**Kick-off memo: front media bay kit for the 1U server**

Data centre technicians need to plug a monitor and a keyboard into our 1U server from the cold aisle. Some customers also want to add a slim optical drive later. We need a front media bay kit with a DisplayPort socket, a USB 2.0 socket and a drive bay that is closed by a removable blank. We expect to need 30,000 kits a year.

**What it fits**
- The bay is 160 mm wide. The chassis panel that carries the module is 21.4 mm from the drive cage opposite.
- Four M3 chassis screws pass through that panel, 70.5 mm either side of the centreline, 25 and 62 mm behind the bay's front edge.
- The drive is to SFF-8552: 128 x 9.5 x 126.1 mm. Its SATA lead has a holder that needs two M3 threads 32 mm apart. Lead, holder and a tapped lock bracket come with the drive.
- The system board header has two rows of 13 pins at 1.2 mm pitch. The cable route to it is 600 mm.

**Targets**
- Depth over everything except the harness: 160 mm at most.
- Mass with harness: 320 g at most.
- Plug pushes: 35 N on USB, 45 N on DisplayPort, without yielding.
- Supply: 0.5 A at 5 V for USB and 0.5 A at 3.3 V for DisplayPort.
- A technician may pull the module out by its front with 50 N, even at one end. The server is off, and tools are allowed.
- The blank goes in and out without tools, with 5 to 30 N, and can't be fitted upside down.
- Both socket shells are earthed to the chassis where they enter. The closed drive bay must not leak radio noise or let cooling air bypass the disks.
- Large plastic parts facing the aisle: UL 94 V-0.
- Factory cost: 12 dollars a kit at most, harness included.

The air is dry and indoor. Processes and suppliers are open.

The designer's answer:

**Where two sockets and a drive fit**

Beside a 128 mm drive, the 160 mm bay has 32 mm left. The two socket shells are 13.1 and 16.7 mm wide, so side by side they leave 2.2 mm for every wall and gap. One above the other, the DisplayPort end with its screw ears is 32.2 mm wide, which is also too much.

Stacking the sockets over the drive works. The drive takes 9.5 mm of the 21.4 mm height and a socket body 8.2 mm, which leaves 3.7 mm for sheet and play. So a steel deck with its top at 12.7 mm above the cage roofs the drive tunnel and carries the sockets.

**A tray and two rails**

The deck's edges fold down as drive guides, 129 mm apart, then outward as feet. The drive also needs support from below, pointing inward, which the outward feet can't give. A full floor would do it, but 120 x 78 x 0.91 mm of steel adds 67 g and takes the kit from about 280 g to 347 g, over the 320 g limit.

Instead, two side rails each have a sill under the tray's foot. The sill steps down by one sheet thickness and runs on as a narrow runner under the drive. The rails also carry the ledges for the chassis screws.

All three pieces are 0.91 mm galvanised steel. Their area is about 29,000 mm², so they weigh 29,000 x 0.91 x 0.00785 = 207 g. Sheet of 1.2 mm would add 66 g and miss the mass limit. A sunk panel, 0.6 mm deep, stiffens the deck.

At 30,000 a year, progressive dies suit all three, with one thickness and an inside bend radius of 0.91 mm throughout. The kit needs 13 threads in sheet. Pressed-in nuts would mean 390,000 a year, so I extrude and tap collars in the sheet. An M3 collar has 1.61 mm of thread below its countersink, or 3.2 pitches.

**Taking the plug's push in metal**

A socket moulded in PVC could be screwed down by its plastic ears, but PVC creeps under a screw, and it would not earth the shell. So each shell is soldered into a tinned steel earth plate, 0.8 mm thick. Brass bushes in the ears press the plate against lugs folded up from the deck. A push goes from shell to plate, bushes, screw heads and lugs, and the same path earths the shell.

USB is the worse case for the plate. Each side takes 17.5 N over 5.4 mm from shell to bush. Held at both ends, that is 17.5 x 5.4 / 2 = 47 N mm on a 6.2 x 0.8 mm section, or 71 MPa. Soft steel yields at about 140 MPa.

DisplayPort is worse for the lugs: 22.5 N x 4.66 mm = 105 N mm at a root 12.5 x 0.91 mm, or 61 MPa.

**Twenty fine contacts and one harness**

The DisplayPort tails lie in two rows at 1 mm pitch, which would leave only 0.3 mm between cores 0.7 mm across. A small FR4 board fans them out to ten pads a side at 1.3 mm, which doubles that gap. Polyethylene is moulded over the joints, copper foil is wrapped round and soldered to shell and braid, and PVC is moulded over that and onto the jacket.

Twenty video cores, four USB cores and two drain wires make 26 ways, which fill the header with one polarised plug. Its terminals are rated at 1 A. The jackets are about 700 mm long.

**A bezel held by screws**

Snap hooks would save three screws, but a 50 N pull at one end could release them. Three M2 screws enter from the front through counterbored bosses. The middle hole is 2.2 mm and centres the bezel; the outer two are 2.6 mm and leave room for moulding tolerance. If one end screw takes all 50 N, the narrower rail flange sees 50 x 4.745 = 237 N mm on 17.2 x 0.91 mm, or 100 MPa.

The drive's mouth is 128.4 x 10 mm with a 30 degree funnel, which leads a drive in and seats the blank flush. Bezel and blank are injection moulded in PC-ABS V0.

**A blank that snaps and seals**

Screws would need a tool, so the blank has two snap arms. Their barbs spring into windows in the drive guides. Each arm is 1.4 mm thick and 9.6 mm high, with its barb 18 mm from the root. Passing the bezel bends it 1.2 mm:
- strain: 1.5 x 1.4 x 1.2 / 18² = 0.8%
- side force, at a modulus of 2,400 MPa: 3.3 N an arm
- pull with backs at 45 degrees and friction of 0.3: 2 x 3.3 x 1.86 = 12 N

Two keys strike the bezel above the mouth if the blank is upside down.

Plastic alone would leave a slot 128 mm long open to radio noise. A channel of 0.2 mm stainless spring strip is heat-staked behind the blank. Its fingers press on the deck and the cage, with an estimated 5 N a row, which adds about 3 N to the pull.

**Bought parts**

Receptacles, cables, board plug, screws with locking patches, brass bushes, foil, tape and sleeve are standard items.

**Order of assembly**

1. Set the rails' half-shears in the feet's holes and laser weld the sills from below.
2. Screw on the bezel.
3. Solder and overmould the socket ends, load the plug, then wrap and test the harness.
4. Put each socket into its lugs from behind and drive two M2.5 screws.
5. Stake the shield to the blank and push the blank in.
6. Stick on the cable clip and labels.

**Check against the brief**

- **Bay width, 160 mm:** met, 159 mm over the bezel.
- **Bay height, 21.4 mm:** nominally met, with 0.3 mm to spare. If the bezel, the blank and the rear bracket reached down to the cage, anything over size would jam, so all three stop 0.3 mm short of it, as the rails' runners do. Whether that covers the chassis's own tolerance is to be tested with real parts.
- **Depth, 160 mm:** met, 145.5 mm including the blank's grip.
- **Chassis screws and lead holder:** met, M3 threads at the given places.
- **Drive:** nominally met. The tightest height, from the bezel's toes to the deck's rear lip, is 9.7 mm for 9.5 mm. The length is 127.6 mm for 126.1 mm. Whether 0.2 mm of height covers the bends and the drive's own tolerance has to be worked out.
- **Header and 600 mm route:** met, 26 ways and about 700 mm of jacket.
- **Mass, 320 g:** about 280 g by estimate; to be weighed.
- **Plug pushes:** plates and lugs come to about 71 MPa at most by calculation, half of yield. If the solder lets the shell's end turn, the USB plate sees 143 MPa, so the joint has to be worked out or the plate made 1 mm thick. The solder joints and the deck are to be tested.
- **Supply, 0.5 A:** receptacles and plug are rated for it; the cores and the solder board are to be tested.
- **50 N pull:** not shown; to be tested. With 50 N on one end screw the rail flange sees 100 MPa, but a pull at the bezel's very end, 13.5 mm outside that screw, adds leverage: about the middle screw it gives 100 x 79.5 / 66 = 120 MPa, against a yield of 140 MPa. A right flange 14.2 mm wide would see 146 MPa, so it is 17.2 mm wide. The extra width lies toward the side wall, as the DisplayPort lug is close by on the other side. A pull at the bezel's mid-height has an arm of 10.1 mm instead of 4.745 mm, or 255 MPa if the flange bears it alone, so the bezel needs a hold on the sills too.
- **Blank, 5 to 30 N:** about 15 N out by calculation, and 2 x 3.3 x 0.89 = 6 N in for the arms alone, which pass the bezel before the fingers touch it; to be tested. No tools, and keyed. Upside down, though, the keys catch only 0.2 mm of the bezel's face above the funnel, about as much as the blank's play, so the funnel, and the blank's slanted edge that fills it, must be left out there, for a catch of 1.1 mm, and that is to be tested too.
- **Earthing:** met, metal from each shell to the tray and the chassis screws.
- **Radio noise and bypass air:** to be tested. The lower fingers only touch if the cage is where the brief puts it, there is 0.4 mm round each shell, and the bezel and the blank, which stop 0.3 mm short of the cage, leave a gap under their ends, beside the fingers. The strip ends 5 mm short of each guide, so the ends need conductive foam, not yet in the model.
- **V-0:** met for bezel and blank, with a grade rated V-0 at their least thickness, about 0.6 mm at the tips of the bezel's tongues.
- **Cost, 12 dollars:** not costed; quotes are needed before release. One sheet thickness, tapped collars, welded rails and a single plug serve it.

One trade-off remains: the rear lock screw needs the bracket sold on the drive, so a bare drive isn't held.

design.py (build123d, millimetres) builds the pieces and their assembly, and ends with product, the parts list, where each made piece names the folder of its shop programs. Its other words: bodies: what moves as one, the first standing still; joins: how the copies of a body hold; joints: a tree, each at 0 in the pose drawn; holds_by: the pair that keeps a setting, or hand, or load; stops: copies that meet at the end of a range; followers: pushed along until they touch; cables: drawn only; order: each copy with the way it comes from, and how far; show: about six seconds of the product at work; stands: false if it is held, hung or bolted down; mounted: what a wall, door or bench holds; comes_out: pulls right out; bends: pressed aside as the other moves; part_of: the larger machine; in_place: wound, tied or threaded where it sits; limbs: a latch, tab or flap that bends as part of its piece; yearly: how many are made in a year; spec: the ratings, loads, sizes and flows of such a product; tools: tool points with their payload. Part 1 of 2:

FILE: design.py
"""Front media bay kit of a 1U server: DisplayPort, USB and a blanked bay for a slim optical drive."""
from collections import namedtuple
from math import cos, radians, sin, tan

from build123d import *


# The steel pieces, the bezel and the blank share one origin: under the middle of the side walls' front ends.
T = 0.91  # galvanised sheet
R = T  # inside radius of every bend
CORNER = 1.5
LAP = 3  # a flange's section begins this far inside its parent face
CAGE_GAP = 0.3  # the bezel, the blank and the rear bracket stop this far above the server's cage, as the runners do
DRAFT = 1

# Side rails
HALF_WIDTH, BASE, TOP, RAIL_REAR = 79, 1.2, 21.4, -78
SILL_X, SILL_TAB = 66.5, (67, 74, 2.5)  # bottom flange; its rear tab: from, to, length
RUNNER_X, RUNNER_REAR, JOGGLE = 60, -60, 30  # the sill steps down by its thickness and runs on under the drive
MOUNT_X, MOUNT_Y = 70.5, (-25, -62)  # M3 collars for the chassis screws
ACCESS_AT, ACCESS_D = (71, -66), 6.5
PEG_X, PEG_Y, PEG_D, PEG_H = 71, (-20, -45), 3, 0.4  # half-shears that locate the feet for welding
RIGHT_LEDGE_X, LEFT_LEDGE_X, LEDGE_END_X = 59.3, -44.8, 75
LIP_ANGLE, LIP_LENGTH = 45, 2.6
STRIP_Y, SHELF_X, SHELF_Y = -2.7, (-16.5, 19), -9
FASCIA_Y, FASCIA_BOTTOM, LEFT_FASCIA_X, RIGHT_FASCIA_X = 2.5, 12.6, -72, 76.5  # the right one is wide enough for a pull at the bezel's end
SHELL_WAY = 15  # gap in the fascia for the USB shell
SMALL_D, SMALL_Y, SMALL_X = 2.6, -2.6, (-67.5, -12.5, 63)
LEDGE_HOLE_Y, LEFT_HOLE, RIGHT_HOLE = -45.5, (-55.4, 4.8), (68.4, 4)  # x, diameter
LEDGE_SLOT_Y, LEDGE_SLOT = -71, (4, 5)

# Tray
TUNNEL = 129  # SFF-8552 slim drive, 128 x 9.5 x 126.1: it has 10 between the runners and the sunk panel, and 127.6 from the straps to the face
DECK, DECK_FRONT, DECK_REAR, FOOT_X = 12.7, -4.6, -114, 77
LEFT_REAR, LEFT_BEVEL, STEP_X = -92, 16.5, 17
PANEL_AT, PANEL, PANEL_R, PANEL_DEPTH = (4.8, -62.7), (89, 46), 2, 0.6
WINDOW_Y, WINDOW_LENGTH, WINDOWS = -21.8, 11.5, ((-49.3, 11.5), (-20.3, 7), (49.3, 11.5))  # x, width
REAR_LIP_X, REAR_LIP_ANGLE, REAR_LIP_LENGTH = (18, 59), 22, 2
BRACKET_X, BRACKET_HALF, BRACKET_TOP, BRACKET_REAR, STRAP_Y = -16, 20.5, 8.5, -131, -120
STRAPS, RELIEF = (18, 9), 0.4  # widths, left and right
STRAP_TIE = 1  # the lower bend runs on under the window between the straps
SATA_PITCH, SATA_Z = 32, 3.4  # M3 collars for the holder of the drive's slimline SATA lead
BRACKET_HOLE_AT, BRACKET_HOLE_D = (-12, -124.2), 4.2  # the lock screw passes it into the tapped bracket that comes on the drive; set back from the bend
CHEEK_Y, CHEEK_BOTTOM, FLARE_Z, FLARE_ANGLE, FLARE_LENGTH = (-128.8, -122.8), 0.8, (2.4, 6), 35, 2.8
CATCH_Y, CATCH_Z, CATCH = -10, 7.4, (6.5, 5)  # windows in the guides for the blank's barbs
LUG_ROOT, SHOULDER_TOP = 12.5, 18  # each lug widens outward, under a ledge or the shelf
BACKING, BACKING_TOP = 20, 18.7  # tab behind the middle fascia; the bezel's middle screw draws both together
COLLAR_H = {2: 0.7, 2.5: 0.9, 3: 1}

# Sockets; their origin is on the axis, at the rear face of the lugs
Port = namedtuple("Port", "x width length screws mouth cable collar inner fan lug lug_top")
USB = Port(x=-34, width=18.2, length=19.4, screws=28, mouth=(12.5, 5.12),  # USB 2.0 type A receptacle
           cable=3.5, collar=(6.2, 2.8), inner=15.5, fan=(9, 1.2), lug=(9.8, 17.2), lug_top=19.6)
VIDEO = Port(x=38.8, width=19.4, length=24, screws=26, mouth=(16.1, 4.8),  # DisplayPort receptacle
             cable=5.6, collar=(7.8, 3), inner=20, fan=(14, 2.6), lug=(10, 16.5), lug_top=20.8)
PORTS = (USB, VIDEO)
PORT_Y, BODY_HEIGHT, BODY_R, EAR_HEIGHT = -3, 8.2, 0.6, 6.2
PORT_Z = DECK + 0.1 + BODY_HEIGHT / 2  # the bodies hang just clear of the deck
PIN_MARK_D, PIN_MARK_AT = 1.2, (5, -17)  # left by the pins that steady the insert
WELL_D, WELL_DEPTH, WELL_DRAFT = 2.4, 0.5, 10  # a well in the underside keeps the stub of the gate off the deck
NOSE, NOSE_NOTCH = (5.2, 8), (6.5, 3.4)  # shroud round the video shell
SCREW, SCREW_LENGTH, SCREW_HEAD = 2.5, 5, (5, 2.1)
BUSH_D, BUSH_BORE, BUSH_LENGTH = 4, 2.7, 2  # brass bushes take the screws' clamp off the PVC ears
PLATE, PLATE_WEB, SOLDER_GAP = 0.8, 0.8, 0.05  # earth plate: soldered round the shell, and clamped between bushes and lugs
EAR = PLATE + BUSH_LENGTH
SHELL_WALL, SHELL_Y, BACK_Y, TAIL_Y = 0.3, (-3.5, 11.5), 2.7, -6  # receptacles
USB_TONGUE, USB_TONGUE_Z, USB_CONTACT = (11.1, 1.84), 1, (1, 0.25)
USB_PINS = (3.5, 1, -1, -3.5)  # 1 VBUS, 2 D-, 3 D+, 4 ground: from left to right, looking into the mouth with the tongue on top
VIDEO_TONGUE, VIDEO_KEY, VIDEO_CONTACT, VIDEO_PITCH, VIDEO_PINS = (12.4, 1.4), 1.3, (0.5, 0.3), 0.5, 20
LATCH_WINDOW, LATCH_BACK, TONGUE_BACK, CONTACT_BACK = (1.6, 2), 4, 0.4, 1.5  # set back from the mouth
CARD, WIRE_PITCH = (14, 10, 0.8), 1.3  # solder board behind the video receptacle
FOIL, FOIL_LAP = 0.1, 2  # rear shield, lapped and soldered on the shell and on the braid, which is folded back over the jacket

# Bezel and blank
FACE_Y, FACE_WALL, RIM, ROOT_R = 8.5, 1.5, 1.2, 0.5
PAD, PAD_TOP, PAD_REAR = 0.5, 16.5, 0.2
BEZEL_TONGUE_X, BEZEL_TONGUE_Y = 68, -12
MOUTH, SLOT_Z, SLOT_HEIGHT, FUNNEL, PLAY = 128.4, 6.4, 10, 30, 0.2  # drive slot; its funnel leads a drive in and seats the blank
RIB, GUIDE_RIB = 1.1, 8  # thickness of the bosses' ribs; height of the ribs that lead on to the guides
PORT_PLAY = 0.4  # round the shells
BOSS_X, BOSS_Z, BOSS_D, COUNTERBORE, BOSS_FLOOR = (-66, 0, 66), 16.2, 6.4, 4.4, 1.5  # the bezel is screwed on from the front
BOSS_HOLES = (2.6, 2.2, 2.6)  # the close one centres the bezel on the tray
BEZEL_SCREW, BEZEL_SCREW_LENGTH, BEZEL_SCREW_HEAD = 2, 5, (4, 1.6)
ARM, ARM_TIP, BARB, BARB_HEIGHT, LEAD_IN, LET_GO = 1.4, -16, 1.4, 4, 25, 45  # snap arms, their barbs and angles
BLANK_WALL, BLANK_BACK, GRIP = 2.5, (120, 8.8), (24, 6)  # the plate is thicker behind the funnel, where it carries the shield
KEY_X, KEY = 57.5, (3, 1.2, 6)  # upside down, the keys strike the bezel over the slot
STAKES, STAKE_PITCH, STAKE_D, STAKE_HEAD = 5, 28, 1.6, (3, 0.7)  # heat stakes that hold the blank's shield
LEAF, LEAF_R = 0.2, 0.8  # the shield's strip and bend radius
FINGER_PITCH, FINGER_SLIT = 6, 1
Fingers = namedtuple("Fingers", "count root crest tip")  # the slits end at y = root; the free crest is (y, z); the tip turns inward
FINGERS = (Fingers(20, 0, (-6.5, DECK - T + 0.4), 3), Fingers(18, 4, (-0.5, -0.3), 1.8))  # they press on the deck, and on the server's cage at z = 0

# Clip and labels
CLIP_AT, CLIP_BASE, CLIP_ARM = (-26.4, -111.4), (20, 11, 1.8), (17, 9, 5.4)
CLIP_ROOT, CLIP_SLOT, CLIP_NOSE = 2.2, 2.2, 2.6
CLIP_FLARE = 32  # under the nose, so that a lead lifts the arm
CLIP_GAP = 0.6  # under the nose, wide enough for a blade of the mould
FILM, LABEL_R = 0.1, 0.8
LABELS = {"Part label": ((17.2, -105.6), (24.5, 10)), "Lot label": ((46, -91.4), (34.5, 7)), "Serial label": ((47.7, -104.4), (31, 14.5))}

# Harness, coiled. A wrap: its two ends on the video cable, and the side on which the USB cable lies
TAPE, WRAP_LENGTH, TAG_LENGTH, SLEEVE, NECK, CORE_D = 0.3, 20, 43, (6.8, 29), (6, 14), 0.7
PAIR, NECK_START = (USB.cable + VIDEO.cable) / 2, (0.5, 0, WRAP_LENGTH)
WRAPS = [((-82, -84.5, 18.5), (-100, -73.5, 19), (0, 0.4, -1)), ((-113, 52.5, 25.5), (-95, 60, 27), (0.3, -0.8, -0.5)),
         ((-107, -67, 29.3), (-127, -57, 30), (0, 0.3, -1))]
TAG, SLEEVE_ENDS = ((-34, -93, 28), (-76, -82.5, 28)), ((-78.5, -81.6, 28), (-103, -69, 29))
VIDEO_RUNS = [[(35.5, -47.5, 17), (25, -69, 17), (11, -84.5, 18), (-4, -94.5, 19), (-21, -99.5, 19.5), (-41, -99, 19.5), (-62.5, -93, 19)],
              [(-118, -54.5, 19), (-130, -32, 19), (-136, -7, 19.5), (-135.5, 18, 20.5), (-127, 39, 23)],
              [(-74, 63.5, 28), (-50.5, 60, 29), (-26, 50.5, 29), (-4.5, 34.5, 29), (12.5, 13, 29), (23.5, -9.5, 29), (26, -31.5, 29), (20, -53, 29),
               (7, -72.5, 29), (-8, -86, 29), (-21, -92, 28.5)]]
USB_RUNS = [[(-30, -37, 15.5), (-21, -49, 14.5), (-11.5, -57.5, 14), (-5.5, -69, 14), (-5.5, -82.5, 14.5), (-12.5, -93.5, 14.5), (-25, -99, 14.5),
             (-44, -99, 14.7), (-63, -91.5, 14.5)],
            [(-113, -54, 17), (-123, -39, 22), (-133, -24, 24.3), (-140.5, -3, 25), (-140, 18, 25.7), (-131.5, 31.5, 26.8), (-121, 40, 25.8)],
            [(-67.5, 58, 27), (-39.5, 52, 32), (-15, 41.5, 33.7), (5, 23.5, 33.7), (17, 2, 33.5), (20.5, -17, 29.5), (20, -33, 25), (16.5, -50, 22),
             (8, -74, 22.5), (-5.5, -91, 24), (-21, -100, 24.5), (-40, -101, 25), (-62, -94.5, 25), (-83, -83.5, 24), (-96, -74.5, 24.2)]]
PLUG_AT, PLUG_ALONG, PLUG_WAY = (-143.5, -47, 30), (12, 21, 0.3), (-0.6, 0.32, 0.73)
PLUG, PLUG_ENDS, PLUG_SLIT = (16, 4.2, 6), (25, 3.4, 4.5), 1.4
PLUG_WINDOW_AT, PLUG_WINDOW = (-6.3, 2.8), 2
PLUG_KEY_X, PLUG_KEY, PLUG_BARB = 3, (2, 0.8), (0.5, 1.2)  # polarising rib, and the hook of each latch
PLUG_WAYS, PLUG_PITCH, PLUG_ROWS = 13, 1.2, (-0.9, 0.9)  # 20 video cores, 4 USB cores and a drain from each braid

DECK_MID, LEDGE_MID = DECK - T / 2, TOP - T / 2
GUIDE_X = TUNNEL / 2 + T / 2
ARM_X, ARM_ROOT, SHIELD_Y = MOUTH / 2 - PLAY, FACE_Y - FACE_WALL, FACE_Y - BLANK_WALL
SLOT_BOTTOM, SLOT_TOP = SLOT_Z - SLOT_HEIGHT / 2, SLOT_Z + SLOT_HEIGHT / 2
BLANK_OUT = FACE_Y - ARM_TIP + 1.5  # the arms' tips have left the slot
BACK = Plane.XZ  # sketches on it are extruded toward the rear


def across(y):
    return BACK.offset(-y)


def facing(y):
    """The plane across y that looks to the front: its x runs the other way."""
    return Plane((0, y, 0), x_dir=(-1, 0, 0), z_dir=(0, 1, 0))


def outline(*corners):
    """A face through corners (x, y) or (x, y, radius)."""
    with BuildSketch() as face:
        Polygon(*[c[:2] for c in corners], align=None)
        for x, y, radius in (c for c in corners if len(c) == 3):
            fillet(face.vertices().sort_by_distance((x, y, 0))[0], radius)
    return face.sketch


def flange(plane, line, width, corner=0.0, t=T, r=R):
    """Sheet bent along its middle line on plane; the corners of its free end are rounded."""
    with BuildPart() as part:
        with BuildSketch(plane):
            with BuildLine():
                at, *knees = map(Vector, line)
                for knee, after in zip(knees, knees[1:]):
                    way, on = (knee - at).normalized(), (after - knee).normalized()
                    back = (r + t / 2) * tan(radians(way.get_angle(on) / 2))
                    Line(at, knee - way * back)
                    at = TangentArc(knee - way * back, knee + on * back, tangent=way) @ 1
                Line(at, knees[-1])
            trace(line_width=t)
        extrude(amount=width, dir=plane.z_dir)
        if corner:
            tips = [plane.from_local_coords((*line[-1], w)) for w in (0, width)]
            fillet([min(part.edges(), key=lambda e: (e.center() - tip).length) for tip in tips], corner)
    return part.part


def lip(x0, x1, y, z, angle, length):
    """An edge turned down behind y, so that cables slide over it."""
    knee = y - (R + T / 2) * tan(radians(angle / 2))
    line = [(y + LAP, z), (knee, z), (knee - length * cos(radians(angle)), z - length * sin(radians(angle)))]
    return flange(Plane.YZ.offset(x0), line, x1 - x0, 1)


def upstand(x, width, y, top):
    """A tab that is bent up from the deck's front edge."""
    return flange(Plane.YZ.offset(x), [(DECK_FRONT - LAP, DECK_MID), (y, DECK_MID), (y, top)], width, CORNER)


def tap_collars(plane, spots, thread):
    """Extruded, tapped holes; plane is the face from which they are pushed through."""
    spots = [plane * Pos(spot) for spot in spots]
    with Locations(*spots):
        Cylinder((thread + T) / 2, T + COLLAR_H[thread], align=(Align.CENTER, Align.CENTER, Align.MAX))
        CounterSinkHole(thread / 2, thread / 2 + 0.3, T + COLLAR_H[thread], 90)


def screw_xs(port):
    return [port.x + side * port.screws / 2 for side in (-1, 1)]


def make_tray():
    edge, left, right = GUIDE_X - T / 2 - R, BRACKET_X - BRACKET_HALF, BRACKET_X + BRACKET_HALF
    strap_root, step_mid, foot_mid = STRAP_Y + T + R, BRACKET_TOP - T / 2, BASE + 1.5 * T
    step_front, step_rear = STRAP_Y - R, BRACKET_REAR + T + R
    with BuildPart() as tray:
        with BuildSketch(Plane.XY.offset(DECK - T)):
            add(outline((-edge, DECK_FRONT), (-edge, LEFT_REAR, 3), (left - LEFT_BEVEL, LEFT_REAR, 3), (left, LEFT_REAR - LEFT_BEVEL, 3),
                        (left, strap_root), (STEP_X, strap_root, 1), (STEP_X, DECK_REAR), (edge, DECK_REAR, 3), (edge, DECK_FRONT)))
            for x, width in WINDOWS:
                with Locations((x, WINDOW_Y)):
                    RectangleRounded(width, WINDOW_LENGTH, 0.5, mode=Mode.SUBTRACT)
        extrude(amount=T)
        for z, mode in ((DECK - T, Mode.ADD), (DECK, Mode.SUBTRACT)):  # sunk panel with walls at 45 degrees
            with BuildSketch(Plane.XY.offset(z)):
                with Locations(PANEL_AT):
                    RectangleRounded(*PANEL, PANEL_R)
            extrude(amount=-PANEL_DEPTH, taper=45, mode=mode)
        add(lip(*REAR_LIP_X, DECK_REAR, DECK_MID, REAR_LIP_ANGLE, REAR_LIP_LENGTH))

        # Drive guides and feet
        for side in (-1, 1):
            line = [(side * (edge - LAP), DECK_MID), (side * GUIDE_X, DECK_MID), (side * GUIDE_X, foot_mid), (side * FOOT_X, foot_mid)]
            add(flange(across(DECK_FRONT), line, DECK_FRONT - RAIL_REAR, CORNER))
            with Locations((side * ACCESS_AT[0], ACCESS_AT[1], foot_mid)):
                Hole(ACCESS_D / 2, T)
            with Locations(*[(side * PEG_X, y, foot_mid) for y in PEG_Y]):
                Hole((PEG_D + PLAY) / 2, T)
        with BuildSketch(Plane.YZ):
            with Locations((CATCH_Y - CATCH[0] / 2, CATCH_Z)):
                RectangleRounded(*CATCH, 0.4)
        extrude(amount=HALF_WIDTH, both=True, mode=Mode.SUBTRACT)

        # Lugs for the sockets, and the tab that backs the bezel between them
        for port in PORTS:
            for width, top in ((LUG_ROOT, SHOULDER_TOP), (port.lug[1] - port.lug[0], port.lug_top)):
                for x in (port.x - port.lug[0] - width, port.x + port.lug[0]):
                    add(upstand(x, width, PORT_Y + T / 2, top))
            tap_collars(across(PORT_Y), [(x, PORT_Z) for x in screw_xs(port)], SCREW)
        add(upstand(-BACKING / 2, BACKING, FASCIA_Y - 1.5 * T, BACKING_TOP))
        tap_collars(facing(FASCIA_Y - T), [(0, BOSS_Z)], BEZEL_SCREW)

        # Rear bracket: two straps, a step, a flange and two cheeks
        line = [(strap_root + LAP, DECK_MID), (STRAP_Y + T / 2, DECK_MID), (STRAP_Y + T / 2, step_mid), (step_front - LAP, step_mid)]
        add(flange(Plane.YZ.offset(left), line, 2 * BRACKET_HALF))
        with BuildSketch(Plane.XY.offset(BRACKET_TOP + R + STRAP_TIE)):
            with Locations((left + STRAPS[0], strap_root + RELIEF)):
                Rectangle(2 * BRACKET_HALF - sum(STRAPS), LAP, align=(Align.MIN, Align.MAX))
        extrude(amount=DECK, mode=Mode.SUBTRACT)
        with BuildSketch(Plane.XY.offset(BRACKET_TOP - T)):
            with Locations((BRACKET_X, (step_front + step_rear) / 2)):
                Rectangle(2 * BRACKET_HALF, step_front - step_rear)
        extrude(amount=T)
        line = [(step_rear + LAP, step_mid), (BRACKET_REAR + T / 2, step_mid), (BRACKET_REAR + T / 2, CAGE_GAP)]
        add(flange(Plane.YZ.offset(left), line, 2 * BRACKET_HALF, CORNER))
        with Locations((*BRACKET_HOLE_AT, step_mid)):
            Hole(BRACKET_HOLE_D / 2, T)
        tap_collars(across(BRACKET_REAR), [(BRACKET_X + side * SATA_PITCH / 2, SATA_Z) for side in (-1, 1)], 3)
        for side in (-1, 1):
            x, knee = BRACKET_X + side * (BRACKET_HALF + R + T / 2), CHEEK_Y[1] + 1
            add(flange(across(CHEEK_Y[1]), [(x - side * LAP, step_mid), (x, step_mid), (x, CHEEK_BOTTOM)], CHEEK_Y[1] - CHEEK_Y[0], 1))
            tip = (x + side * FLARE_LENGTH * sin(radians(FLARE_ANGLE)), knee + FLARE_LENGTH * cos(radians(FLARE_ANGLE)))
            add(flange(Plane.XY.offset(FLARE_Z[0]), [(x, knee - LAP), (x, knee), tip], FLARE_Z[1] - FLARE_Z[0], 1))
    return tray.part


def rail(side, ledge, fascias, holes):
    """A channel that laps under the tray's foot: its ledge's free outline, the spans of its fascias, and its plain holes (x, y, d)."""
    wall, root, sill_mid = side * (HALF_WIDTH - T / 2), side * (HALF_WIDTH - T - R), BASE + T / 2
    with BuildPart() as part:
        line = [(root - side * LAP, LEDGE_MID), (wall, LEDGE_MID), (wall, sill_mid), (side * SILL_X, sill_mid)]
        add(flange(across(0), line, -RAIL_REAR))
        knee = SILL_X - (R + T / 2) * tan(radians(JOGGLE / 2))
        line = [(SILL_X + LAP, sill_mid), (knee, sill_mid), (knee - T / tan(radians(JOGGLE)), sill_mid - T), (RUNNER_X, sill_mid - T)]
        add(flange(across(0), [(side * x, z) for x, z in line], -RUNNER_REAR, CORNER))
        with BuildSketch(Plane.XY.offset(TOP - T)):
            add(outline((root, RAIL_REAR), (root, 0), *ledge))
        extrude(amount=T)
        with BuildSketch(Plane.XY.offset(BASE)):
            with Locations((side * (SILL_TAB[0] + SILL_TAB[1]) / 2, RAIL_REAR)):
                RectangleRounded(SILL_TAB[1] - SILL_TAB[0], 2 * SILL_TAB[2], 1)
        extrude(amount=T)
        add(lip(*sorted((side * RIGHT_LEDGE_X, side * LEDGE_END_X)), RAIL_REAR, LEDGE_MID, LIP_ANGLE, LIP_LENGTH))
        line = [(STRIP_Y / 2, LEDGE_MID), (FASCIA_Y - T / 2, LEDGE_MID), (FASCIA_Y - T / 2, FASCIA_BOTTOM)]
        for x0, x1 in fascias:
            add(flange(Plane.YZ.offset(x0), line, x1 - x0, CORNER))
        tap_collars(facing(FASCIA_Y), [(-side * BOSS_X[-1], BOSS_Z)], BEZEL_SCREW)
        tap_collars(Plane.XY.offset(TOP), [(side * MOUNT_X, y) for y in MOUNT_Y], 3)
        for x, y, d in [*holes, *[(x, SMALL_Y, SMALL_D) for x in SMALL_X]]:
            with Locations((x, y, TOP)):
                Hole(d / 2, T)
        with Locations((side * ACCESS_AT[0], ACCESS_AT[1], sill_mid)):
            Hole(ACCESS_D / 2, T)
        with Locations(*[(side * PEG_X, y, BASE + PEG_H / 2) for y in PEG_Y]):
            Cylinder(PEG_D / 2, PEG_H, mode=Mode.SUBTRACT)
            with Locations((0, 0, T)):
                Cylinder(PEG_D / 2, PEG_H)
    return part.part


def make_right_rail():
    ledge = [(RIGHT_LEDGE_X, 0), (RIGHT_LEDGE_X, RAIL_REAR)]
    return rail(1, ledge, [(RIGHT_LEDGE_X, RIGHT_FASCIA_X)], [(RIGHT_HOLE[0], LEDGE_HOLE_Y, RIGHT_HOLE[1])])

def make_left_rail():
    """Its ledge runs on over the USB socket as a strip, and ends in a shelf between the sockets."""
    ledge = [(SHELF_X[1], 0), (SHELF_X[1], SHELF_Y), (SHELF_X[0], SHELF_Y), (SHELF_X[0], STRIP_Y, 0.5), (LEFT_LEDGE_X, STRIP_Y, 1),
             (LEFT_LEDGE_X, RAIL_REAR, CORNER)]
    fascias = [(LEFT_FASCIA_X, USB.x - SHELL_WAY / 2), (USB.x + SHELL_WAY / 2, SHELF_X[1])]
    with BuildPart() as part:
        add(rail(-1, ledge, fascias, [(LEFT_HOLE[0], LEDGE_HOLE_Y, LEFT_HOLE[1])]))
        add(lip(*SHELF_X, SHELF_Y, LEDGE_MID, LIP_ANGLE, LIP_LENGTH))
        with Locations(across(FASCIA_Y) * Pos(0, BOSS_Z)):
            Hole(max(BOSS_HOLES) / 2, 2 * T)
        with BuildSketch(Plane.XY.offset(TOP)):
            with Locations((LEFT_HOLE[0], LEDGE_SLOT_Y)):
                RectangleRounded(*LEDGE_SLOT, 0.5)
        extrude(amount=-T, mode=Mode.SUBTRACT)
        with BuildSketch(Plane.XY.offset(TOP)):  # between the fascias the strip stays flat
            with Locations((USB.x, 0)):
                RectangleRounded(SHELL_WAY - 2, 2 * (FASCIA_Y - PLAY), 0.5)
        extrude(amount=-T)
    return part.part

def slot(play=0.0):
    """The drive's mouth. Between two toes it is open to the bezel's lower edge."""
    half = [(MOUTH / 2, SLOT_TOP - play), (MOUTH / 2, SLOT_BOTTOM + play), (RUNNER_X - play, SLOT_BOTTOM + play), (RUNNER_X - play, -RIM)]
    return outline(*[(-x, z) for x, z in half], *reversed(half))


def make_bezel():
    wide, depth = HALF_WIDTH + PAD, FACE_Y - FASCIA_Y
    half = [(wide, CAGE_GAP), (wide, PAD_TOP), (HALF_WIDTH, PAD_TOP + PAD), (HALF_WIDTH, TOP)]
    rim = outline(*half, *[(-x, z) for x, z in reversed(half)])
    with BuildPart() as bezel:
        with BuildSketch(across(FASCIA_Y)):
            add(rim)
        extrude(amount=-depth, taper=DRAFT)
        chamfer(bezel.faces().sort_by(Axis.Y)[-1].edges(), 0.3)
        with BuildSketch(across(FASCIA_Y)):
            add(rim)
            offset(amount=-RIM, kind=Kind.INTERSECTION)
        extrude(amount=FACE_WALL - depth, taper=DRAFT, mode=Mode.SUBTRACT)
        fillet(bezel.faces().filter_by(BACK).sort_by(Axis.Y)[-2].edges(), ROOT_R)
        with BuildSketch(across(FACE_Y)):  # openings
            add(slot())
            for port in PORTS:
                with Locations((port.x, PORT_Z)):
                    add(mouth(port, SHELL_WALL + PORT_PLAY))
        extrude(amount=depth, mode=Mode.SUBTRACT)
        with BuildSketch(across(ARM_ROOT)):
            add(slot())
        extrude(amount=-FACE_WALL, taper=-FUNNEL, mode=Mode.SUBTRACT)
        for side in (-1, 1):
            with BuildSketch(across(FASCIA_Y)):  # end wall, back to the rail
                with Locations((side * (wide - RIM / 2), (PAD_TOP + CAGE_GAP) / 2)):
                    Rectangle(RIM, PAD_TOP - CAGE_GAP)
            extrude(amount=FASCIA_Y - PAD_REAR)
            with BuildSketch(across(FASCIA_Y)):  # tongue under the rail
                with Locations((side * (wide + BEZEL_TONGUE_X) / 2, (BASE + CAGE_GAP) / 2)):
                    Rectangle(wide - BEZEL_TONGUE_X, BASE - CAGE_GAP)
            extrude(amount=FASCIA_Y - BEZEL_TONGUE_Y, taper=DRAFT / 2)
            with BuildSketch(across(ARM_ROOT)):  # the toe leads on to the rail's runner, which takes a push on the blank
                with Locations((side * (RUNNER_X + BEZEL_TONGUE_X) / 2, SLOT_BOTTOM)):
                    Rectangle(BEZEL_TONGUE_X - RUNNER_X, BASE - CAGE_GAP, align=(Align.CENTER, Align.MAX))
            extrude(amount=ARM_ROOT - PAD_REAR, taper=DRAFT / 2)
            with BuildSketch(across(ARM_ROOT)):  # the rib leads on to the tray's guide, whose edge it covers
                with Locations((side * (MOUTH + RIM) / 2, CATCH_Z)):
                    Rectangle(RIM, GUIDE_RIB)
            extrude(amount=ARM_ROOT - DECK_FRONT - PLAY, taper=DRAFT / 2)

        # Counterbored bosses that bear on the fascias, each tied to the rim by a rib
        with BuildSketch(across(ARM_ROOT)):
            with Locations(*[(x, BOSS_Z) for x in BOSS_X]):
                Rectangle(RIB, TOP - RIM / 2 - BOSS_Z, align=(Align.CENTER, Align.MIN))
        extrude(amount=depth - FACE_WALL, taper=DRAFT / 2)
        with BuildSketch(across(ARM_ROOT)):
            with Locations(*[(x, BOSS_Z) for x in BOSS_X]):
                Circle(BOSS_D / 2)
        extrude(amount=depth - FACE_WALL, taper=DRAFT)
        with BuildSketch(across(FASCIA_Y + BOSS_FLOOR)):
            with Locations(*[(x, BOSS_Z) for x in BOSS_X]):
                Circle(COUNTERBORE / 2)
        extrude(amount=BOSS_FLOOR - depth, taper=-DRAFT / 2, mode=Mode.SUBTRACT)
        for x, d in zip(BOSS_X, BOSS_HOLES):
            with Locations(across(FASCIA_Y) * Pos(x, BOSS_Z)):
                Hole(d / 2, BOSS_FLOOR)
    return bezel.part


def make_blank(staked=True):
    # A plate that sits flush in the funnel, with a grip and two snap arms that ride on the runners
    inner, slant = ARM_X - ARM, (ARM_ROOT - ARM_TIP) * tan(radians(DRAFT / 2))
    nose, heel = ARM_TIP + ARM / 2 / tan(radians(LEAD_IN)), CATCH_Y + (TUNNEL / 2 - ARM_X) / tan(radians(LET_GO))
    with BuildPart() as blank:
        with BuildSketch(Plane.XY.offset(SLOT_Z)):
            add(outline((inner - 1, ARM_ROOT), (inner, ARM_ROOT, ROOT_R), (inner + slant, ARM_TIP), (ARM_X - ARM / 2, ARM_TIP), (ARM_X, nose),
                        (ARM_X, FACE_Y), (inner - 1, FACE_Y)))
        extrude(amount=SLOT_HEIGHT / 2 - PLAY, both=True)
        with BuildSketch(Plane.XY.offset(CATCH_Z)):  # the barb's back meets the front edge of the guide's window
            add(outline((ARM_X, nose), (ARM_X + BARB, nose + BARB / tan(radians(LEAD_IN))), (ARM_X + BARB, heel - BARB / tan(radians(LET_GO))), (ARM_X, heel)))
        extrude(amount=BARB_HEIGHT / 2, both=True)
        with BuildSketch(across(ARM_ROOT)):
            with Locations((KEY_X, KEY[1] / 2)):
                Rectangle(*KEY[:2])
        extrude(amount=KEY[2], taper=DRAFT)
        mirror(about=Plane.YZ)
        with BuildSketch(across(ARM_ROOT)):
            add(slot(PLAY))
        extrude(amount=-FACE_WALL, taper=-FUNNEL)
        split(bisect_by=Plane.XY.offset(CAGE_GAP))
        with BuildSketch(across(ARM_ROOT)):
            with Locations((0, SLOT_Z)):
                Rectangle(*BLANK_BACK)
        extrude(amount=ARM_ROOT - SHIELD_Y, taper=DRAFT)
        with BuildSketch(across(FACE_Y)):
            with Locations((0, SLOT_Z)):
                SlotOverall(GRIP[0], FACE_WALL)
        extrude(amount=-GRIP[1], taper=DRAFT)
        on_base = (Align.CENTER, Align.CENTER, Align.MIN)
        with Locations(across(SHIELD_Y) * Pos(0, SLOT_Z)), GridLocations(STAKE_PITCH, 0, STAKES, 1):
            Cylinder(STAKE_D / 2, LEAF + STAKE_HEAD[1] * (1 if staked else (STAKE_HEAD[0] / STAKE_D) ** 2), align=on_base)
            if staked:
                with Locations((0, 0, LEAF)):
                    Cylinder(STAKE_HEAD[0] / 2, STAKE_HEAD[1], align=on_base)
    return blank.part


def make_blank_shield():
    # A channel of spring strip that stiffens the blank, and whose two rows of fingers close the bay against EMI
    web = SHIELD_Y - LEAF / 2
    with BuildPart() as shield:
        for side, (count, root, (y, z), tip) in zip((1, -1), FINGERS):
            width, crest = count * FINGER_PITCH - FINGER_SLIT, z - side * LEAF / 2
            line = [(web, SLOT_Z - side * LAP), (web, SLOT_Z + side * BLANK_BACK[1] / 2), (y, crest), (y - tip, crest - side * tip * tan(radians(LEAD_IN)))]
            add(flange(Plane.YZ.offset(-width / 2), line, width, t=LEAF, r=LEAF_R))
            with BuildSketch(across(root)):
                with Locations((0, z)), GridLocations(FINGER_PITCH, 0, count - 1, 1):
                    Rectangle(FINGER_SLIT, SLOT_HEIGHT)
            extrude(amount=root - ARM_TIP, mode=Mode.SUBTRACT)
        with Locations(across(web) * Pos(0, SLOT_Z)), GridLocations(STAKE_PITCH, 0, STAKES, 1):
            Hole((STAKE_D + PLAY) / 2, LEAF)
    return shield.part


def shell_size(port):
    return [size + 2 * SHELL_WALL for size in port.mouth]


def mouth(port, grow=0.0):
    """The opening that takes the plug; the video one is keyed by a bevelled corner."""
    w, h, key = port.mouth[0] / 2, port.mouth[1] / 2, VIDEO_KEY
    with BuildSketch() as face:
        add(outline((-w, -h), (w, -h), (w, h), *([(-w + key, h), (-w, h - key)] if port is VIDEO else [(-w, h)])))
        if grow:
            offset(amount=grow)
    return face.sketch


def make_shell(port):
    with BuildPart() as shell:
        with BuildSketch(across(SHELL_Y[1])):
            add(mouth(port, SHELL_WALL))
            add(mouth(port), mode=Mode.SUBTRACT)
        extrude(amount=SHELL_Y[1] - SHELL_Y[0])
        with BuildSketch():  # latch windows and spring fingers
            with Locations((0, SHELL_Y[1] - LATCH_BACK)), GridLocations(port.mouth[0] / 2, 0, 2, 1):
                Rectangle(*LATCH_WINDOW)
        extrude(amount=-port.mouth[1], mode=Mode.SUBTRACT)
    return shell.part


def make_earth_plate(port, gap=SOLDER_GAP):
    width, height = [size + 2 * (SOLDER_GAP + PLATE_WEB) for size in shell_size(port)]
    with BuildPart() as plate:
        with BuildSketch(BACK):
            RectangleRounded(port.screws + EAR_HEIGHT, EAR_HEIGHT, EAR_HEIGHT / 2 - 0.2)
            RectangleRounded(width, height, 0.3)
            add(mouth(port, SHELL_WALL + gap), mode=Mode.SUBTRACT)
            with GridLocations(port.screws, 0, 2, 1):
                Circle(BUSH_BORE / 2, mode=Mode.SUBTRACT)
        extrude(amount=PLATE)
    return plate.part


def contact_spots(port):
    """Where each contact lies, from pin 1 on. DisplayPort has its odd row on the side of the latch, and pin 20 beside the bevel."""
    if port is USB:
        return [(x, USB_TONGUE_Z - (USB_TONGUE[1] - USB_CONTACT[1]) / 2) for x in USB_PINS]
    return [(((VIDEO_PINS - 1) / 2 - k) * VIDEO_PITCH, -(-1) ** k * (CARD[2] + VIDEO_CONTACT[1]) / 2) for k in range(VIDEO_PINS)]


def make_contact(port):
    with BuildPart() as contact:
        with BuildSketch(across(TAIL_Y)):
            Rectangle(*(USB_CONTACT if port is USB else VIDEO_CONTACT))
        extrude(amount=TAIL_Y - SHELL_Y[1] + CONTACT_BACK)
    return contact.part


def contacts(port):
    return [Pos(x, 0, z) * make_contact(port) for x, z in contact_spots(port)]


def make_insulator(port):
    with BuildPart() as insulator:
        with BuildSketch(across(BACK_Y)):
            add(mouth(port))
        extrude(amount=BACK_Y - SHELL_Y[0])
        with BuildSketch(across(BACK_Y)):
            with Locations((0, USB_TONGUE_Z if port is USB else 0)):
                Rectangle(*(USB_TONGUE if port is USB else VIDEO_TONGUE))
        extrude(amount=BACK_Y - SHELL_Y[1] + TONGUE_BACK)
        add(contacts(port), mode=Mode.SUBTRACT)
    return insulator.part


def make_solder_board():
    with BuildPart() as board:
        with BuildSketch():
            Rectangle(*CARD[:2])
        extrude(amount=CARD[2])
    return board.part


def joints(port):
    """The room that tails, board, solder and cores take, fanned out from the end of the jacket."""
    w, neck, waist = port.fan[0] / 2, port.cable / 2 - 0.5, TAIL_Y - 3 if port is USB else SHELL_Y[0] - CARD[1]
    half = [(w, SHELL_Y[0]), (w, waist), (neck, -port.inner)]
    with BuildPart() as room:
        add(outline(*half, *[(-x, y) for x, y in reversed(half)]))
        extrude(amount=port.fan[1] / 2, both=True)
    return room.part


def make_inner_mould(port):
    # Polyethylene over the solder joints
    width, height = shell_size(port)
    with BuildPart() as inner:
        with BuildSketch():
            with Locations((0, SHELL_Y[0])):
                Rectangle(width, port.inner + SHELL_Y[0], align=(Align.CENTER, Align.MAX))
        extrude(amount=height / 2, both=True, taper=DRAFT / 2)
        with BuildSketch(BACK):
            add(mouth(port, SHELL_WALL))
        extrude(amount=port.inner, mode=Mode.INTERSECT)
        add(joints(port), mode=Mode.SUBTRACT)
    return inner.part


def shielded(port):
    """The soldered end as it goes into the outer mould: shell, earth plate, foil and jacket."""
    with BuildPart() as end:
        with BuildSketch(across(SHELL_Y[1])):
            add(mouth(port, SHELL_WALL))
        extrude(amount=SHELL_Y[1] - SHELL_Y[0])
        with BuildSketch(across(SHELL_Y[0] + FOIL_LAP)):
            add(mouth(port, SHELL_WALL + FOIL))
        extrude(amount=SHELL_Y[0] + FOIL_LAP + port.inner + FOIL)
        with BuildSketch(across(-port.inner)):
            Circle(port.cable / 2)
        extrude(amount=port.length + port.collar[1] - port.inner + 5)
        with BuildSketch(across(-port.inner)):
            Circle(port.cable / 2 + FOIL)
        extrude(amount=FOIL_LAP)
        add(make_earth_plate(port, gap=0))
    return end.part


def make_shield(port):
    with BuildPart() as shield:
        with BuildSketch(across(SHELL_Y[0] + FOIL_LAP)):
            add(mouth(port, SHELL_WALL + FOIL))
        extrude(amount=SHELL_Y[0] + FOIL_LAP + port.inner + FOIL)
        with BuildSketch(across(-port.inner)):
            Circle(port.cable / 2 + FOIL)
        extrude(amount=FOIL_LAP)
        with BuildSketch(across(-port.inner - FOIL)):
            Circle(port.cable / 2)
        extrude(amount=FOIL_LAP, mode=Mode.SUBTRACT)
        with BuildSketch(across(-port.inner)):
            add(mouth(port, SHELL_WALL))
        extrude(amount=-port.inner, mode=Mode.SUBTRACT)
        with BuildSketch(across(-port.inner)):
            Circle(min(port.cable, shell_size(port)[1] - 2 * FOIL) / 2)
        extrude(amount=FOIL, mode=Mode.SUBTRACT)
    return shield.part


def gate_spot(port):
    """Under the body's thick rear wall, beside the jacket."""
    return port.width / 4, -(port.length + port.inner) / 2


def make_body(port):
    with BuildPart() as body:
        with BuildSketch():
            with Locations((0, -PLATE)):
                RectangleRounded(port.width, port.length - PLATE, BODY_R + 0.2, align=(Align.CENTER, Align.MAX))
        extrude(amount=BODY_HEIGHT / 2, both=True, taper=DRAFT)
        fillet(body.faces().filter_by(Plane.XY).edges(), BODY_R)
        with BuildSketch(across(-PLATE)):
            SlotOverall(port.screws + EAR_HEIGHT, EAR_HEIGHT)
        extrude(amount=BUSH_LENGTH)
        with BuildSketch(across(-port.length + 1)):
            Circle(port.collar[0] / 2)
        extrude(amount=port.collar[1] + 1, taper=DRAFT)
        with Locations(BACK), GridLocations(port.screws, 0, 2, 1):
            Hole(BUSH_D / 2, EAR)
        with BuildSketch(Plane.XY.offset(-BODY_HEIGHT / 2)):
            with Locations(gate_spot(port)):
                Circle(WELL_D / 2)
        extrude(amount=WELL_DEPTH, taper=WELL_DRAFT, mode=Mode.SUBTRACT)
        if port is VIDEO:
            with BuildSketch():
                with Locations((0, NOSE[0])):
                    Rectangle(port.width, NOSE[0] + EAR, align=(Align.CENTER, Align.MAX))
                    Rectangle(NOSE_NOTCH[0], 2 * NOSE_NOTCH[1], mode=Mode.SUBTRACT)
            extrude(amount=NOSE[1] / 2, both=True, taper=DRAFT)
            with Locations(*[(side * PIN_MARK_AT[0], PIN_MARK_AT[1]) for side in (-1, 1)]):
                Hole(PIN_MARK_D / 2, BODY_HEIGHT)
        add(shielded(port), mode=Mode.SUBTRACT)
    return body.part


def tube(outside, bore, length):
    with BuildPart() as part:
        with BuildSketch():
            Circle(outside / 2)
            Circle(bore / 2, mode=Mode.SUBTRACT)
        extrude(amount=length)
    return part.part


def make_screw(d, length, head):
    """A pan head with a cross recess."""
    across_head, high = head
    with BuildPart() as screw:
        Cylinder(across_head / 2, high, align=(Align.CENTER, Align.CENTER, Align.MIN))
        fillet(screw.edges().sort_by(Axis.Z)[-1], high / 2)
        Cylinder(d / 2, length, align=(Align.CENTER, Align.CENTER, Align.MAX))
        for turn in (0, 90):
            with BuildSketch(Plane.XZ.rotated((0, 0, turn))):
                Polygon((-d / 2, high), (-0.4, high / 3), (0.4, high / 3), (d / 2, high), align=None)
            extrude(amount=0.3, both=True, mode=Mode.SUBTRACT)
    return screw.part


def make_clip():
    """An adhesive base and a springy arm, whose nose keeps a flat lead under it."""
    (w, _, base), (arm, _, top) = CLIP_BASE, CLIP_ARM
    a, under, tip = arm / 2, base + CLIP_SLOT, base + CLIP_GAP
    with BuildPart() as clip:
        with BuildSketch(BACK):
            with Locations((0, base / 2)):
                RectangleRounded(w, base, 0.3)
        extrude(amount=CLIP_BASE[1] / 2, both=True, taper=DRAFT / 2)
        with BuildSketch(BACK):
            add(outline((-a, base / 2), (CLIP_ROOT - a, base / 2), (CLIP_ROOT - a, under, 0.6), (a - CLIP_NOSE, under, 0.4),
                        (a - CLIP_NOSE, tip, 0.4), (a, tip + CLIP_NOSE * tan(radians(CLIP_FLARE)), 0.4), (a, top, 0.8), (-a, top, 0.8)))
        extrude(amount=CLIP_ARM[1] / 2, both=True, taper=DRAFT / 2)
    return clip.part


def make_label(name):
    with BuildPart() as label:
        with BuildSketch():
            RectangleRounded(*LABELS[name][1], LABEL_R)
        extrude(amount=FILM)
    return label.part


def round_both(grow):
    """The outline of both cables: the video cable on the axis, the USB cable toward +x."""
    big, small = VIDEO.cable / 2 + grow, USB.cable / 2 + grow
    lean = (big - small) / PAIR
    rise = (1 - lean ** 2) ** 0.5
    with BuildSketch() as face:
        Circle(big)
        with Locations((PAIR, 0)):
            Circle(small)
        Polygon((big * lean, -big * rise), (PAIR + small * lean, -small * rise), (PAIR + small * lean, small * rise), (big * lean, big * rise), align=None)
    return face.sketch


def make_wrap():
    with BuildPart() as wrap:
        with BuildSketch():
            add(round_both(TAPE))
            add(round_both(0), mode=Mode.SUBTRACT)
        extrude(amount=WRAP_LENGTH)
    return wrap.part


def make_end_wrap():
    """It covers the ends of both jackets and runs on, narrower, round the cores."""
    with BuildPart() as wrap:
        add(make_wrap())
        with BuildSketch(Plane.XY.offset(WRAP_LENGTH)):
            add(round_both(TAPE))
        extrude(amount=1, taper=40)
        with Locations(NECK_START):
            Cylinder(NECK[0] / 2, NECK[1], align=(Align.CENTER, Align.CENTER, Align.MIN))
            Cylinder(NECK[0] / 2 - TAPE, NECK[1], align=(Align.CENTER, Align.CENTER, Align.MIN), mode=Mode.SUBTRACT)
    return wrap.part


def plug_ways():
    return [((k - (PLUG_WAYS - 1) / 2) * PLUG_PITCH, y) for k in range(PLUG_WAYS) for y in PLUG_ROWS]


def make_plug():
    """Two rows of crimp terminals, which the cores enter at z = 0, a latch at each end, and a key on one side."""
    with BuildPart() as plug:
        for size in (PLUG, PLUG_ENDS):
            Box(*size, align=(Align.CENTER, Align.CENTER, Align.MIN))
        with Locations((0, 0, PLUG_ENDS[2])), GridLocations(PLUG[0] + PLUG_SLIT, 0, 2, 1):
            Box(PLUG_SLIT, PLUG[1], PLUG_ENDS[2], mode=Mode.SUBTRACT)
        with BuildSketch(BACK):
            for side in (-1, 1):
                x, z = side * (PLUG[0] / 2 + PLUG_SLIT), PLUG_ENDS[2] - PLUG_BARB[1]
                add(outline(*[(x, z), (x, PLUG_ENDS[2]), (x - side * PLUG_BARB[0], z)][::side]))
        extrude(amount=PLUG_ENDS[1] / 2, both=True)
        with Locations((PLUG_KEY_X, PLUG[1] / 2)):
            Box(*PLUG_KEY, PLUG[2], align=(Align.CENTER, Align.MIN, Align.MIN))
        with BuildSketch(across(-PLUG[1] / 2)):
            with Locations(PLUG_WINDOW_AT):
                Rectangle(PLUG_WINDOW, PLUG_WINDOW)
        extrude(amount=-0.5, mode=Mode.SUBTRACT)
        for z, size, depth in ((0, 0.9, 2), (PLUG[2], 0.6, -3)):
            with BuildSketch(Plane.XY.offset(z)):
                with Locations(*plug_ways()):
                    Rectangle(size, size)
            extrude(amount=depth, mode=Mode.SUBTRACT)
    return plug.part


def seat(start, end, side=(0, 0, -1)):
    """The plane from which a straight sleeve runs from start toward end."""
    way = (Vector(end) - Vector(start)).normalized()
    return Plane(start, x_dir=Vector(side) - way * way.dot(Vector(side)), z_dir=way)


def straight(plane, length, x=0.0):
    return [(plane.from_local_coords((x, 0, z)), plane.z_dir) for z in (0, length)]


def cable(d, *stations, finish="black rubber"):
    """Through points, or (point, direction) where the direction is held."""
    points = [Vector(s[0] if len(s) == 2 else s) for s in stations]
    ways = [Vector(s[1]) if len(s) == 2 else points[min(k + 1, len(points) - 1)] - points[max(k - 1, 0)] for k, s in enumerate(stations)]
    return {"d": d, "finish": finish, "through": [["frame", list(p), list(w.normalized())] for p, w in zip(points, ways)]}


def place(port):
    return Pos(port.x, PORT_Y, PORT_Z)

WRAP_SEATS, TAG_SEAT, SLEEVE_SEAT = [seat(*wrap) for wrap in WRAPS], seat(*TAG), seat(*SLEEVE_ENDS)
NECK_SEAT = Plane(WRAP_SEATS[2].location * Pos(NECK_START))
PLUG_SEAT = seat(PLUG_AT, Vector(PLUG_AT) + Vector(PLUG_WAY), PLUG_ALONG)


def harness(port, runs, x, tag=()):
    start = straight(Plane(place(port) * across(-port.inner).location), port.length + port.collar[1] - port.inner)
    wraps = [straight(plane, WRAP_LENGTH, x) for plane in WRAP_SEATS]
    return cable(port.cable, *start, *runs[0], *wraps[0], *runs[1], *wraps[1], *runs[2], *tag, *wraps[2])


def plug_cores():
    """From the ends of the jackets through the end wrap to the terminals; the red ones carry 5 V and 3.3 V."""
    for k, (x, y) in enumerate(plug_ways()):
        bundle = NECK_SEAT.shift_origin(NECK_SEAT.from_local_coords(((k % 5 - 2) * CORE_D, (2.5 - k // 5) * CORE_D)))
        yield cable(CORE_D, *straight(bundle, NECK[1]), *straight(Plane(PLUG_SEAT.location * Pos(x, y)), 2),
                    finish="red plastic" if k in (0, 18) else "black rubber")


def wire_pads():
    """Where each of the video cable's cores is soldered to the board: x, and +1 on top or -1 underneath."""
    return [(((VIDEO_PINS - 2) / 4 - k // 2) * WIRE_PITCH, -(-1) ** k) for k in range(VIDEO_PINS)]

def socket_cores():
    """From the ends of the jackets to the USB tails (5 V, D-, D+, ground) and to the board's wire pads."""
    tails = [(USB, (x, TAIL_Y + 0.5, z), colour) for (x, z), colour in zip(contact_spots(USB), ("red", "white", "green", "black"))]
    pads = [(VIDEO, (x, SHELL_Y[0] - CARD[1] + 2, side * (CARD[2] + CORE_D) / 2), "white") for x, side in wire_pads()]
    for port, (x, y, z), colour in tails + pads:
        points = [(x / 4, -port.inner, z), (x, y - 2, z), (x, y, z)]
        yield cable(CORE_D, *[((place(port) * Pos(p)).position, (0, 1, 0)) for p in points], finish=f"{colour} plastic")


if __name__ == "__main__":
    screw, bezel_screw = make_screw(SCREW, SCREW_LENGTH, SCREW_HEAD), make_screw(BEZEL_SCREW, BEZEL_SCREW_LENGTH, BEZEL_SCREW_HEAD)
    bush, wrap = tube(BUSH_D, BUSH_BORE, BUSH_LENGTH), make_wrap()
    ears = [x for port in PORTS for x in screw_xs(port)]
    assembly = Compound(children=[
        Location() * make_tray(),  # Tray-1
        Location() * make_left_rail(),  # Left rail-1
        Location() * make_right_rail(),  # Right rail-1
        Location() * make_bezel(),  # Bezel-1
        *[Location((x, FASCIA_Y + BOSS_FLOOR, BOSS_Z), (-90, 0, 0)) * bezel_screw for x in BOSS_X],  # Bezel screw
        Location() * make_blank(),  # Drive blank-1
        Location() * make_blank_shield(),  # Blank shield-1
        place(USB) * make_shell(USB),  # USB shell-1
        place(USB) * make_insulator(USB),  # USB insulator-1
        *[place(USB) * Pos(x, 0, z) * make_contact(USB) for x, z in contact_spots(USB)],  # USB contact
        place(USB) * make_earth_plate(USB),  # USB earth plate-1
        place(USB) * make_inner_mould(USB),  # USB inner mould-1
        place(USB) * make_shield(USB),  # USB shield-1
        place(USB) * make_body(USB),  # USB body-1
        place(VIDEO) * make_shell(VIDEO),  # Video shell-1
        place(VIDEO) * make_insulator(VIDEO),  # Video insulator-1
        *[place(VIDEO) * Pos(x, 0, z) * make_contact(VIDEO) for x, z in contact_spots(VIDEO)],  # Video contact
        place(VIDEO) * Pos(0, SHELL_Y[0] - CARD[1] / 2, -CARD[2] / 2) * make_solder_board(),  # Solder board-1
        place(VIDEO) * make_earth_plate(VIDEO),  # Video earth plate-1
        place(VIDEO) * make_inner_mould(VIDEO),  # Video inner mould-1
        place(VIDEO) * make_shield(VIDEO),  # Video shield-1
        place(VIDEO) * make_body(VIDEO),  # Video body-1
        *[Location((x, PORT_Y - PLATE, PORT_Z), (90, 0, 0)) * bush for x in ears],  # Ear bush
        *[Location((x, PORT_Y - EAR, PORT_Z), (90, 0, 0)) * screw for x in ears],  # Socket screw
        Pos(*CLIP_AT, DECK) * make_clip(),  # Cable clip-1
        Pos(*LABELS["Part label"][0], DECK) * make_label("Part label"),  # Part label-1
        Pos(*LABELS["Lot label"][0], DECK) * make_label("Lot label"),  # Lot label-1
        Pos(*LABELS["Serial label"][0], DECK) * make_label("Serial label"),  # Serial label-1
        *[plane.location * wrap for plane in WRAP_SEATS[:2]],  # Tape wrap
        WRAP_SEATS[2].location * make_end_wrap(),  # End wrap-1
        SLEEVE_SEAT.location * tube(SLEEVE[0], VIDEO.cable, SLEEVE[1]),  # Shrink sleeve-1
        TAG_SEAT.location * tube(SLEEVE[0], VIDEO.cable, TAG_LENGTH),  # Cable tag-1
        PLUG_SEAT.location * make_plug(),  # Board plug-1
    ])


def numbered(name, count, first=1):
    return [f"{name}-{k}" for k in range(first, first + count)]


def made(name, material, finish, **more):
    return {name: {"folder": name.lower().replace(" ", "_"), "material": material, "finish": finish, **more}}


def receptacle(name, sold_as, alloy):
    parts = (("shell", "stainless steel 304", "nickel"), ("insulator", "PBT-GF30 V0", "black plastic"), ("contact", alloy, "gold"))
    return {f"{name} {part}": {"bought": sold_as, "material": material, "finish": finish} for part, material, finish in parts}


def socket_end(name, pins, bushes, *between):
    # The cores are soldered on first, and both moulds are shot in place round the end, not slid on
    return {"group": name, "steps": [
        {"put": [f"{name} shell-1", f"{name} insulator-1", *numbered(f"{name} contact", pins)]},
        {"put": [f"{name} earth plate-1"], "from": [0, 1, 0], "travel": 20}, *between,
        {"put": [f"{name} inner mould-1"], "from": [0, -1, 0], "travel": 30},
        {"put": [f"{name} shield-1"], "in_place": "wound"},
        {"put": bushes, "from": [0, -1, 0], "travel": 40},
        {"put": [f"{name} body-1"], "from": [0, -1, 0], "travel": 40}]}


STEEL, ZINC, BLACK = "galvanised steel DX51D", "zinc steel", "#26262b plastic"
product = {
    "name": "Front DisplayPort, USB and optical blank kit for a 1U server",
    "yearly": 30000,
    "part_of": "1U rack server",
    "stands": False, "mounted": ["Left rail-1", "Right rail-1"],
    "pieces": {
        **made("Tray", STEEL, ZINC), **made("Left rail", STEEL, ZINC), **made("Right rail", STEEL, ZINC),
        **made("Bezel", "PC-ABS V0", BLACK), **made("Drive blank", "PC-ABS V0", BLACK, set=True),
        **made("Blank shield", "stainless spring steel 301", "stainless steel", flexible=True),
        **made("USB earth plate", "steel DC01", "tin"), **made("Video earth plate", "steel DC01", "tin"),
        **made("USB body", "PVC", BLACK), **made("Video body", "PVC", BLACK),  # a semi-rigid, flame-retardant cable grade
        **made("USB inner mould", "LDPE", "white plastic"), **made("Video inner mould", "LDPE", "white plastic"),
        **made("Solder board", "FR4", "green plastic"), **made("Cable clip", "PA6", "#f4f0e6 plastic"),
        **made("Part label", "PET", "white plastic"), **made("Lot label", "PET", "white plastic"), **made("Serial label", "PET", "white plastic"),
        **receptacle("USB", "USB 2.0 type A receptacle, solder type, 5 V 1.5 A", "phosphor bronze"),
        **receptacle("Video", "DisplayPort receptacle, straddle mount, 20 contacts, 40 V 0.5 A", "brass C260"),
        "USB shield": {"bought": "copper foil tape 0.1 x 16", "material": "copper", "finish": "copper"},
        "Video shield": {"bought": "copper foil tape 0.1 x 21", "material": "copper", "finish": "copper"},
        "Ear bush": {"bought": "knurled brass bush 2.7 x 4 x 2", "material": "brass C360", "finish": "brass"},
        "Socket screw": {"bought": "ISO7045 M2.5x5", "finish": ZINC},  # bought with a locking patch
        "Bezel screw": {"bought": "ISO7045 M2x5", "finish": "blackened steel"},  # bought with a locking patch
        "Tape wrap": {"bought": "cloth harness tape, 20 wide", "material": "fabric", "finish": "#2e2e32 plastic"},
        "End wrap": {"bought": "cloth harness tape, 20 wide, two turns", "material": "fabric", "finish": "#2e2e32 plastic"},
        "Shrink sleeve": {"bought": "heat-shrink sleeve 9/3 x 29", "material": "rubber", "finish": "#2e2e32 plastic"},
        "Cable tag": {"bought": "wrap-round cable label, 43 wide", "material": "PET", "finish": "white plastic"},
        "Board plug": {"bought": "polarised crimp plug 2 x 13, 1.2 mm pitch, with terminals, 1 A", "material": "PA6 V0", "finish": BLACK, "grams": 1},
    },
    "bodies": {"frame": ["Tray-1"], "blank": ["Drive blank-1", "Blank shield-1"]},
    "joins": [
        # Laser stitches from below, through each sill into the foot that lies flat on it, beside the joggle, where the zinc can vent
        ["Left rail-1", "Tray-1", "weld"], ["Right rail-1", "Tray-1", "weld"],
        ["Drive blank-1", "Blank shield-1", "stake"],
        *[[f"{name} earth plate-1", f"{name} shell-1", "solder"] for name in ("USB", "Video")],
        ["USB inner mould-1", "USB insulator-1", "overmould"], ["USB shield-1", "USB shell-1", "solder"], ["USB body-1", "USB shield-1", "overmould"],
        *[[contact, "Solder board-1", "solder"] for contact in numbered("Video contact", VIDEO_PINS)],
        ["Video inner mould-1", "Solder board-1", "overmould"], ["Video shield-1", "Video shell-1", "solder"], ["Video body-1", "Video shield-1", "overmould"],
        *[[f"{name} body-1", f"{name} earth plate-1", "overmould"] for name in ("USB", "Video")],
        *[["USB body-1", bush, "overmould"] for bush in numbered("Ear bush", 2)],
        *[["Video body-1", bush, "overmould"] for bush in numbered("Ear bush", 2, 3)],
        *[[f"{name}-1", "Tray-1", "glue"] for name in ("Cable clip", *LABELS)],  # self-adhesive; the adhesive has no thickness
    ],
    "limbs": [{"name": name, "of": "Drive blank-1", "at": [side * (ARM_X - ARM / 2), ARM_ROOT - 0.5, SLOT_Z], "axis": [0, 0, -side], "range": [0, 5],
               "box": [[side * ARM_X - 2, ARM_TIP - 1, SLOT_BOTTOM], [side * ARM_X + 2, ARM_ROOT - 0.5, SLOT_TOP]]}
              for name, side in (("left arm", -1), ("right arm", 1))],
    "joints": [{"name": "blank", "type": "slide", "on": "frame", "moves": "blank", "at": [0, FACE_Y, SLOT_Z], "axis": [0, 1, 0], "range": [0, BLANK_OUT],
                "comes_out": True, "holds_by": ["Drive blank-1", "Tray-1"]}],
    "followers": [{"joint": arm, "between": [arm, "Tray-1", "Bezel-1"], "toward": -1} for arm in ("left arm", "right arm")],
    "bends": [["Blank shield-1", "Tray-1"], ["Blank shield-1", "Bezel-1"]],
    "stops": [{"joint": "blank", "at": 0, "between": ["Drive blank-1", "Bezel-1"]}],
    "cables": [harness(VIDEO, VIDEO_RUNS, 0, straight(TAG_SEAT, TAG_LENGTH) + straight(SLEEVE_SEAT, SLEEVE[1])), harness(USB, USB_RUNS, PAIR),
               *socket_cores(), *plug_cores()],
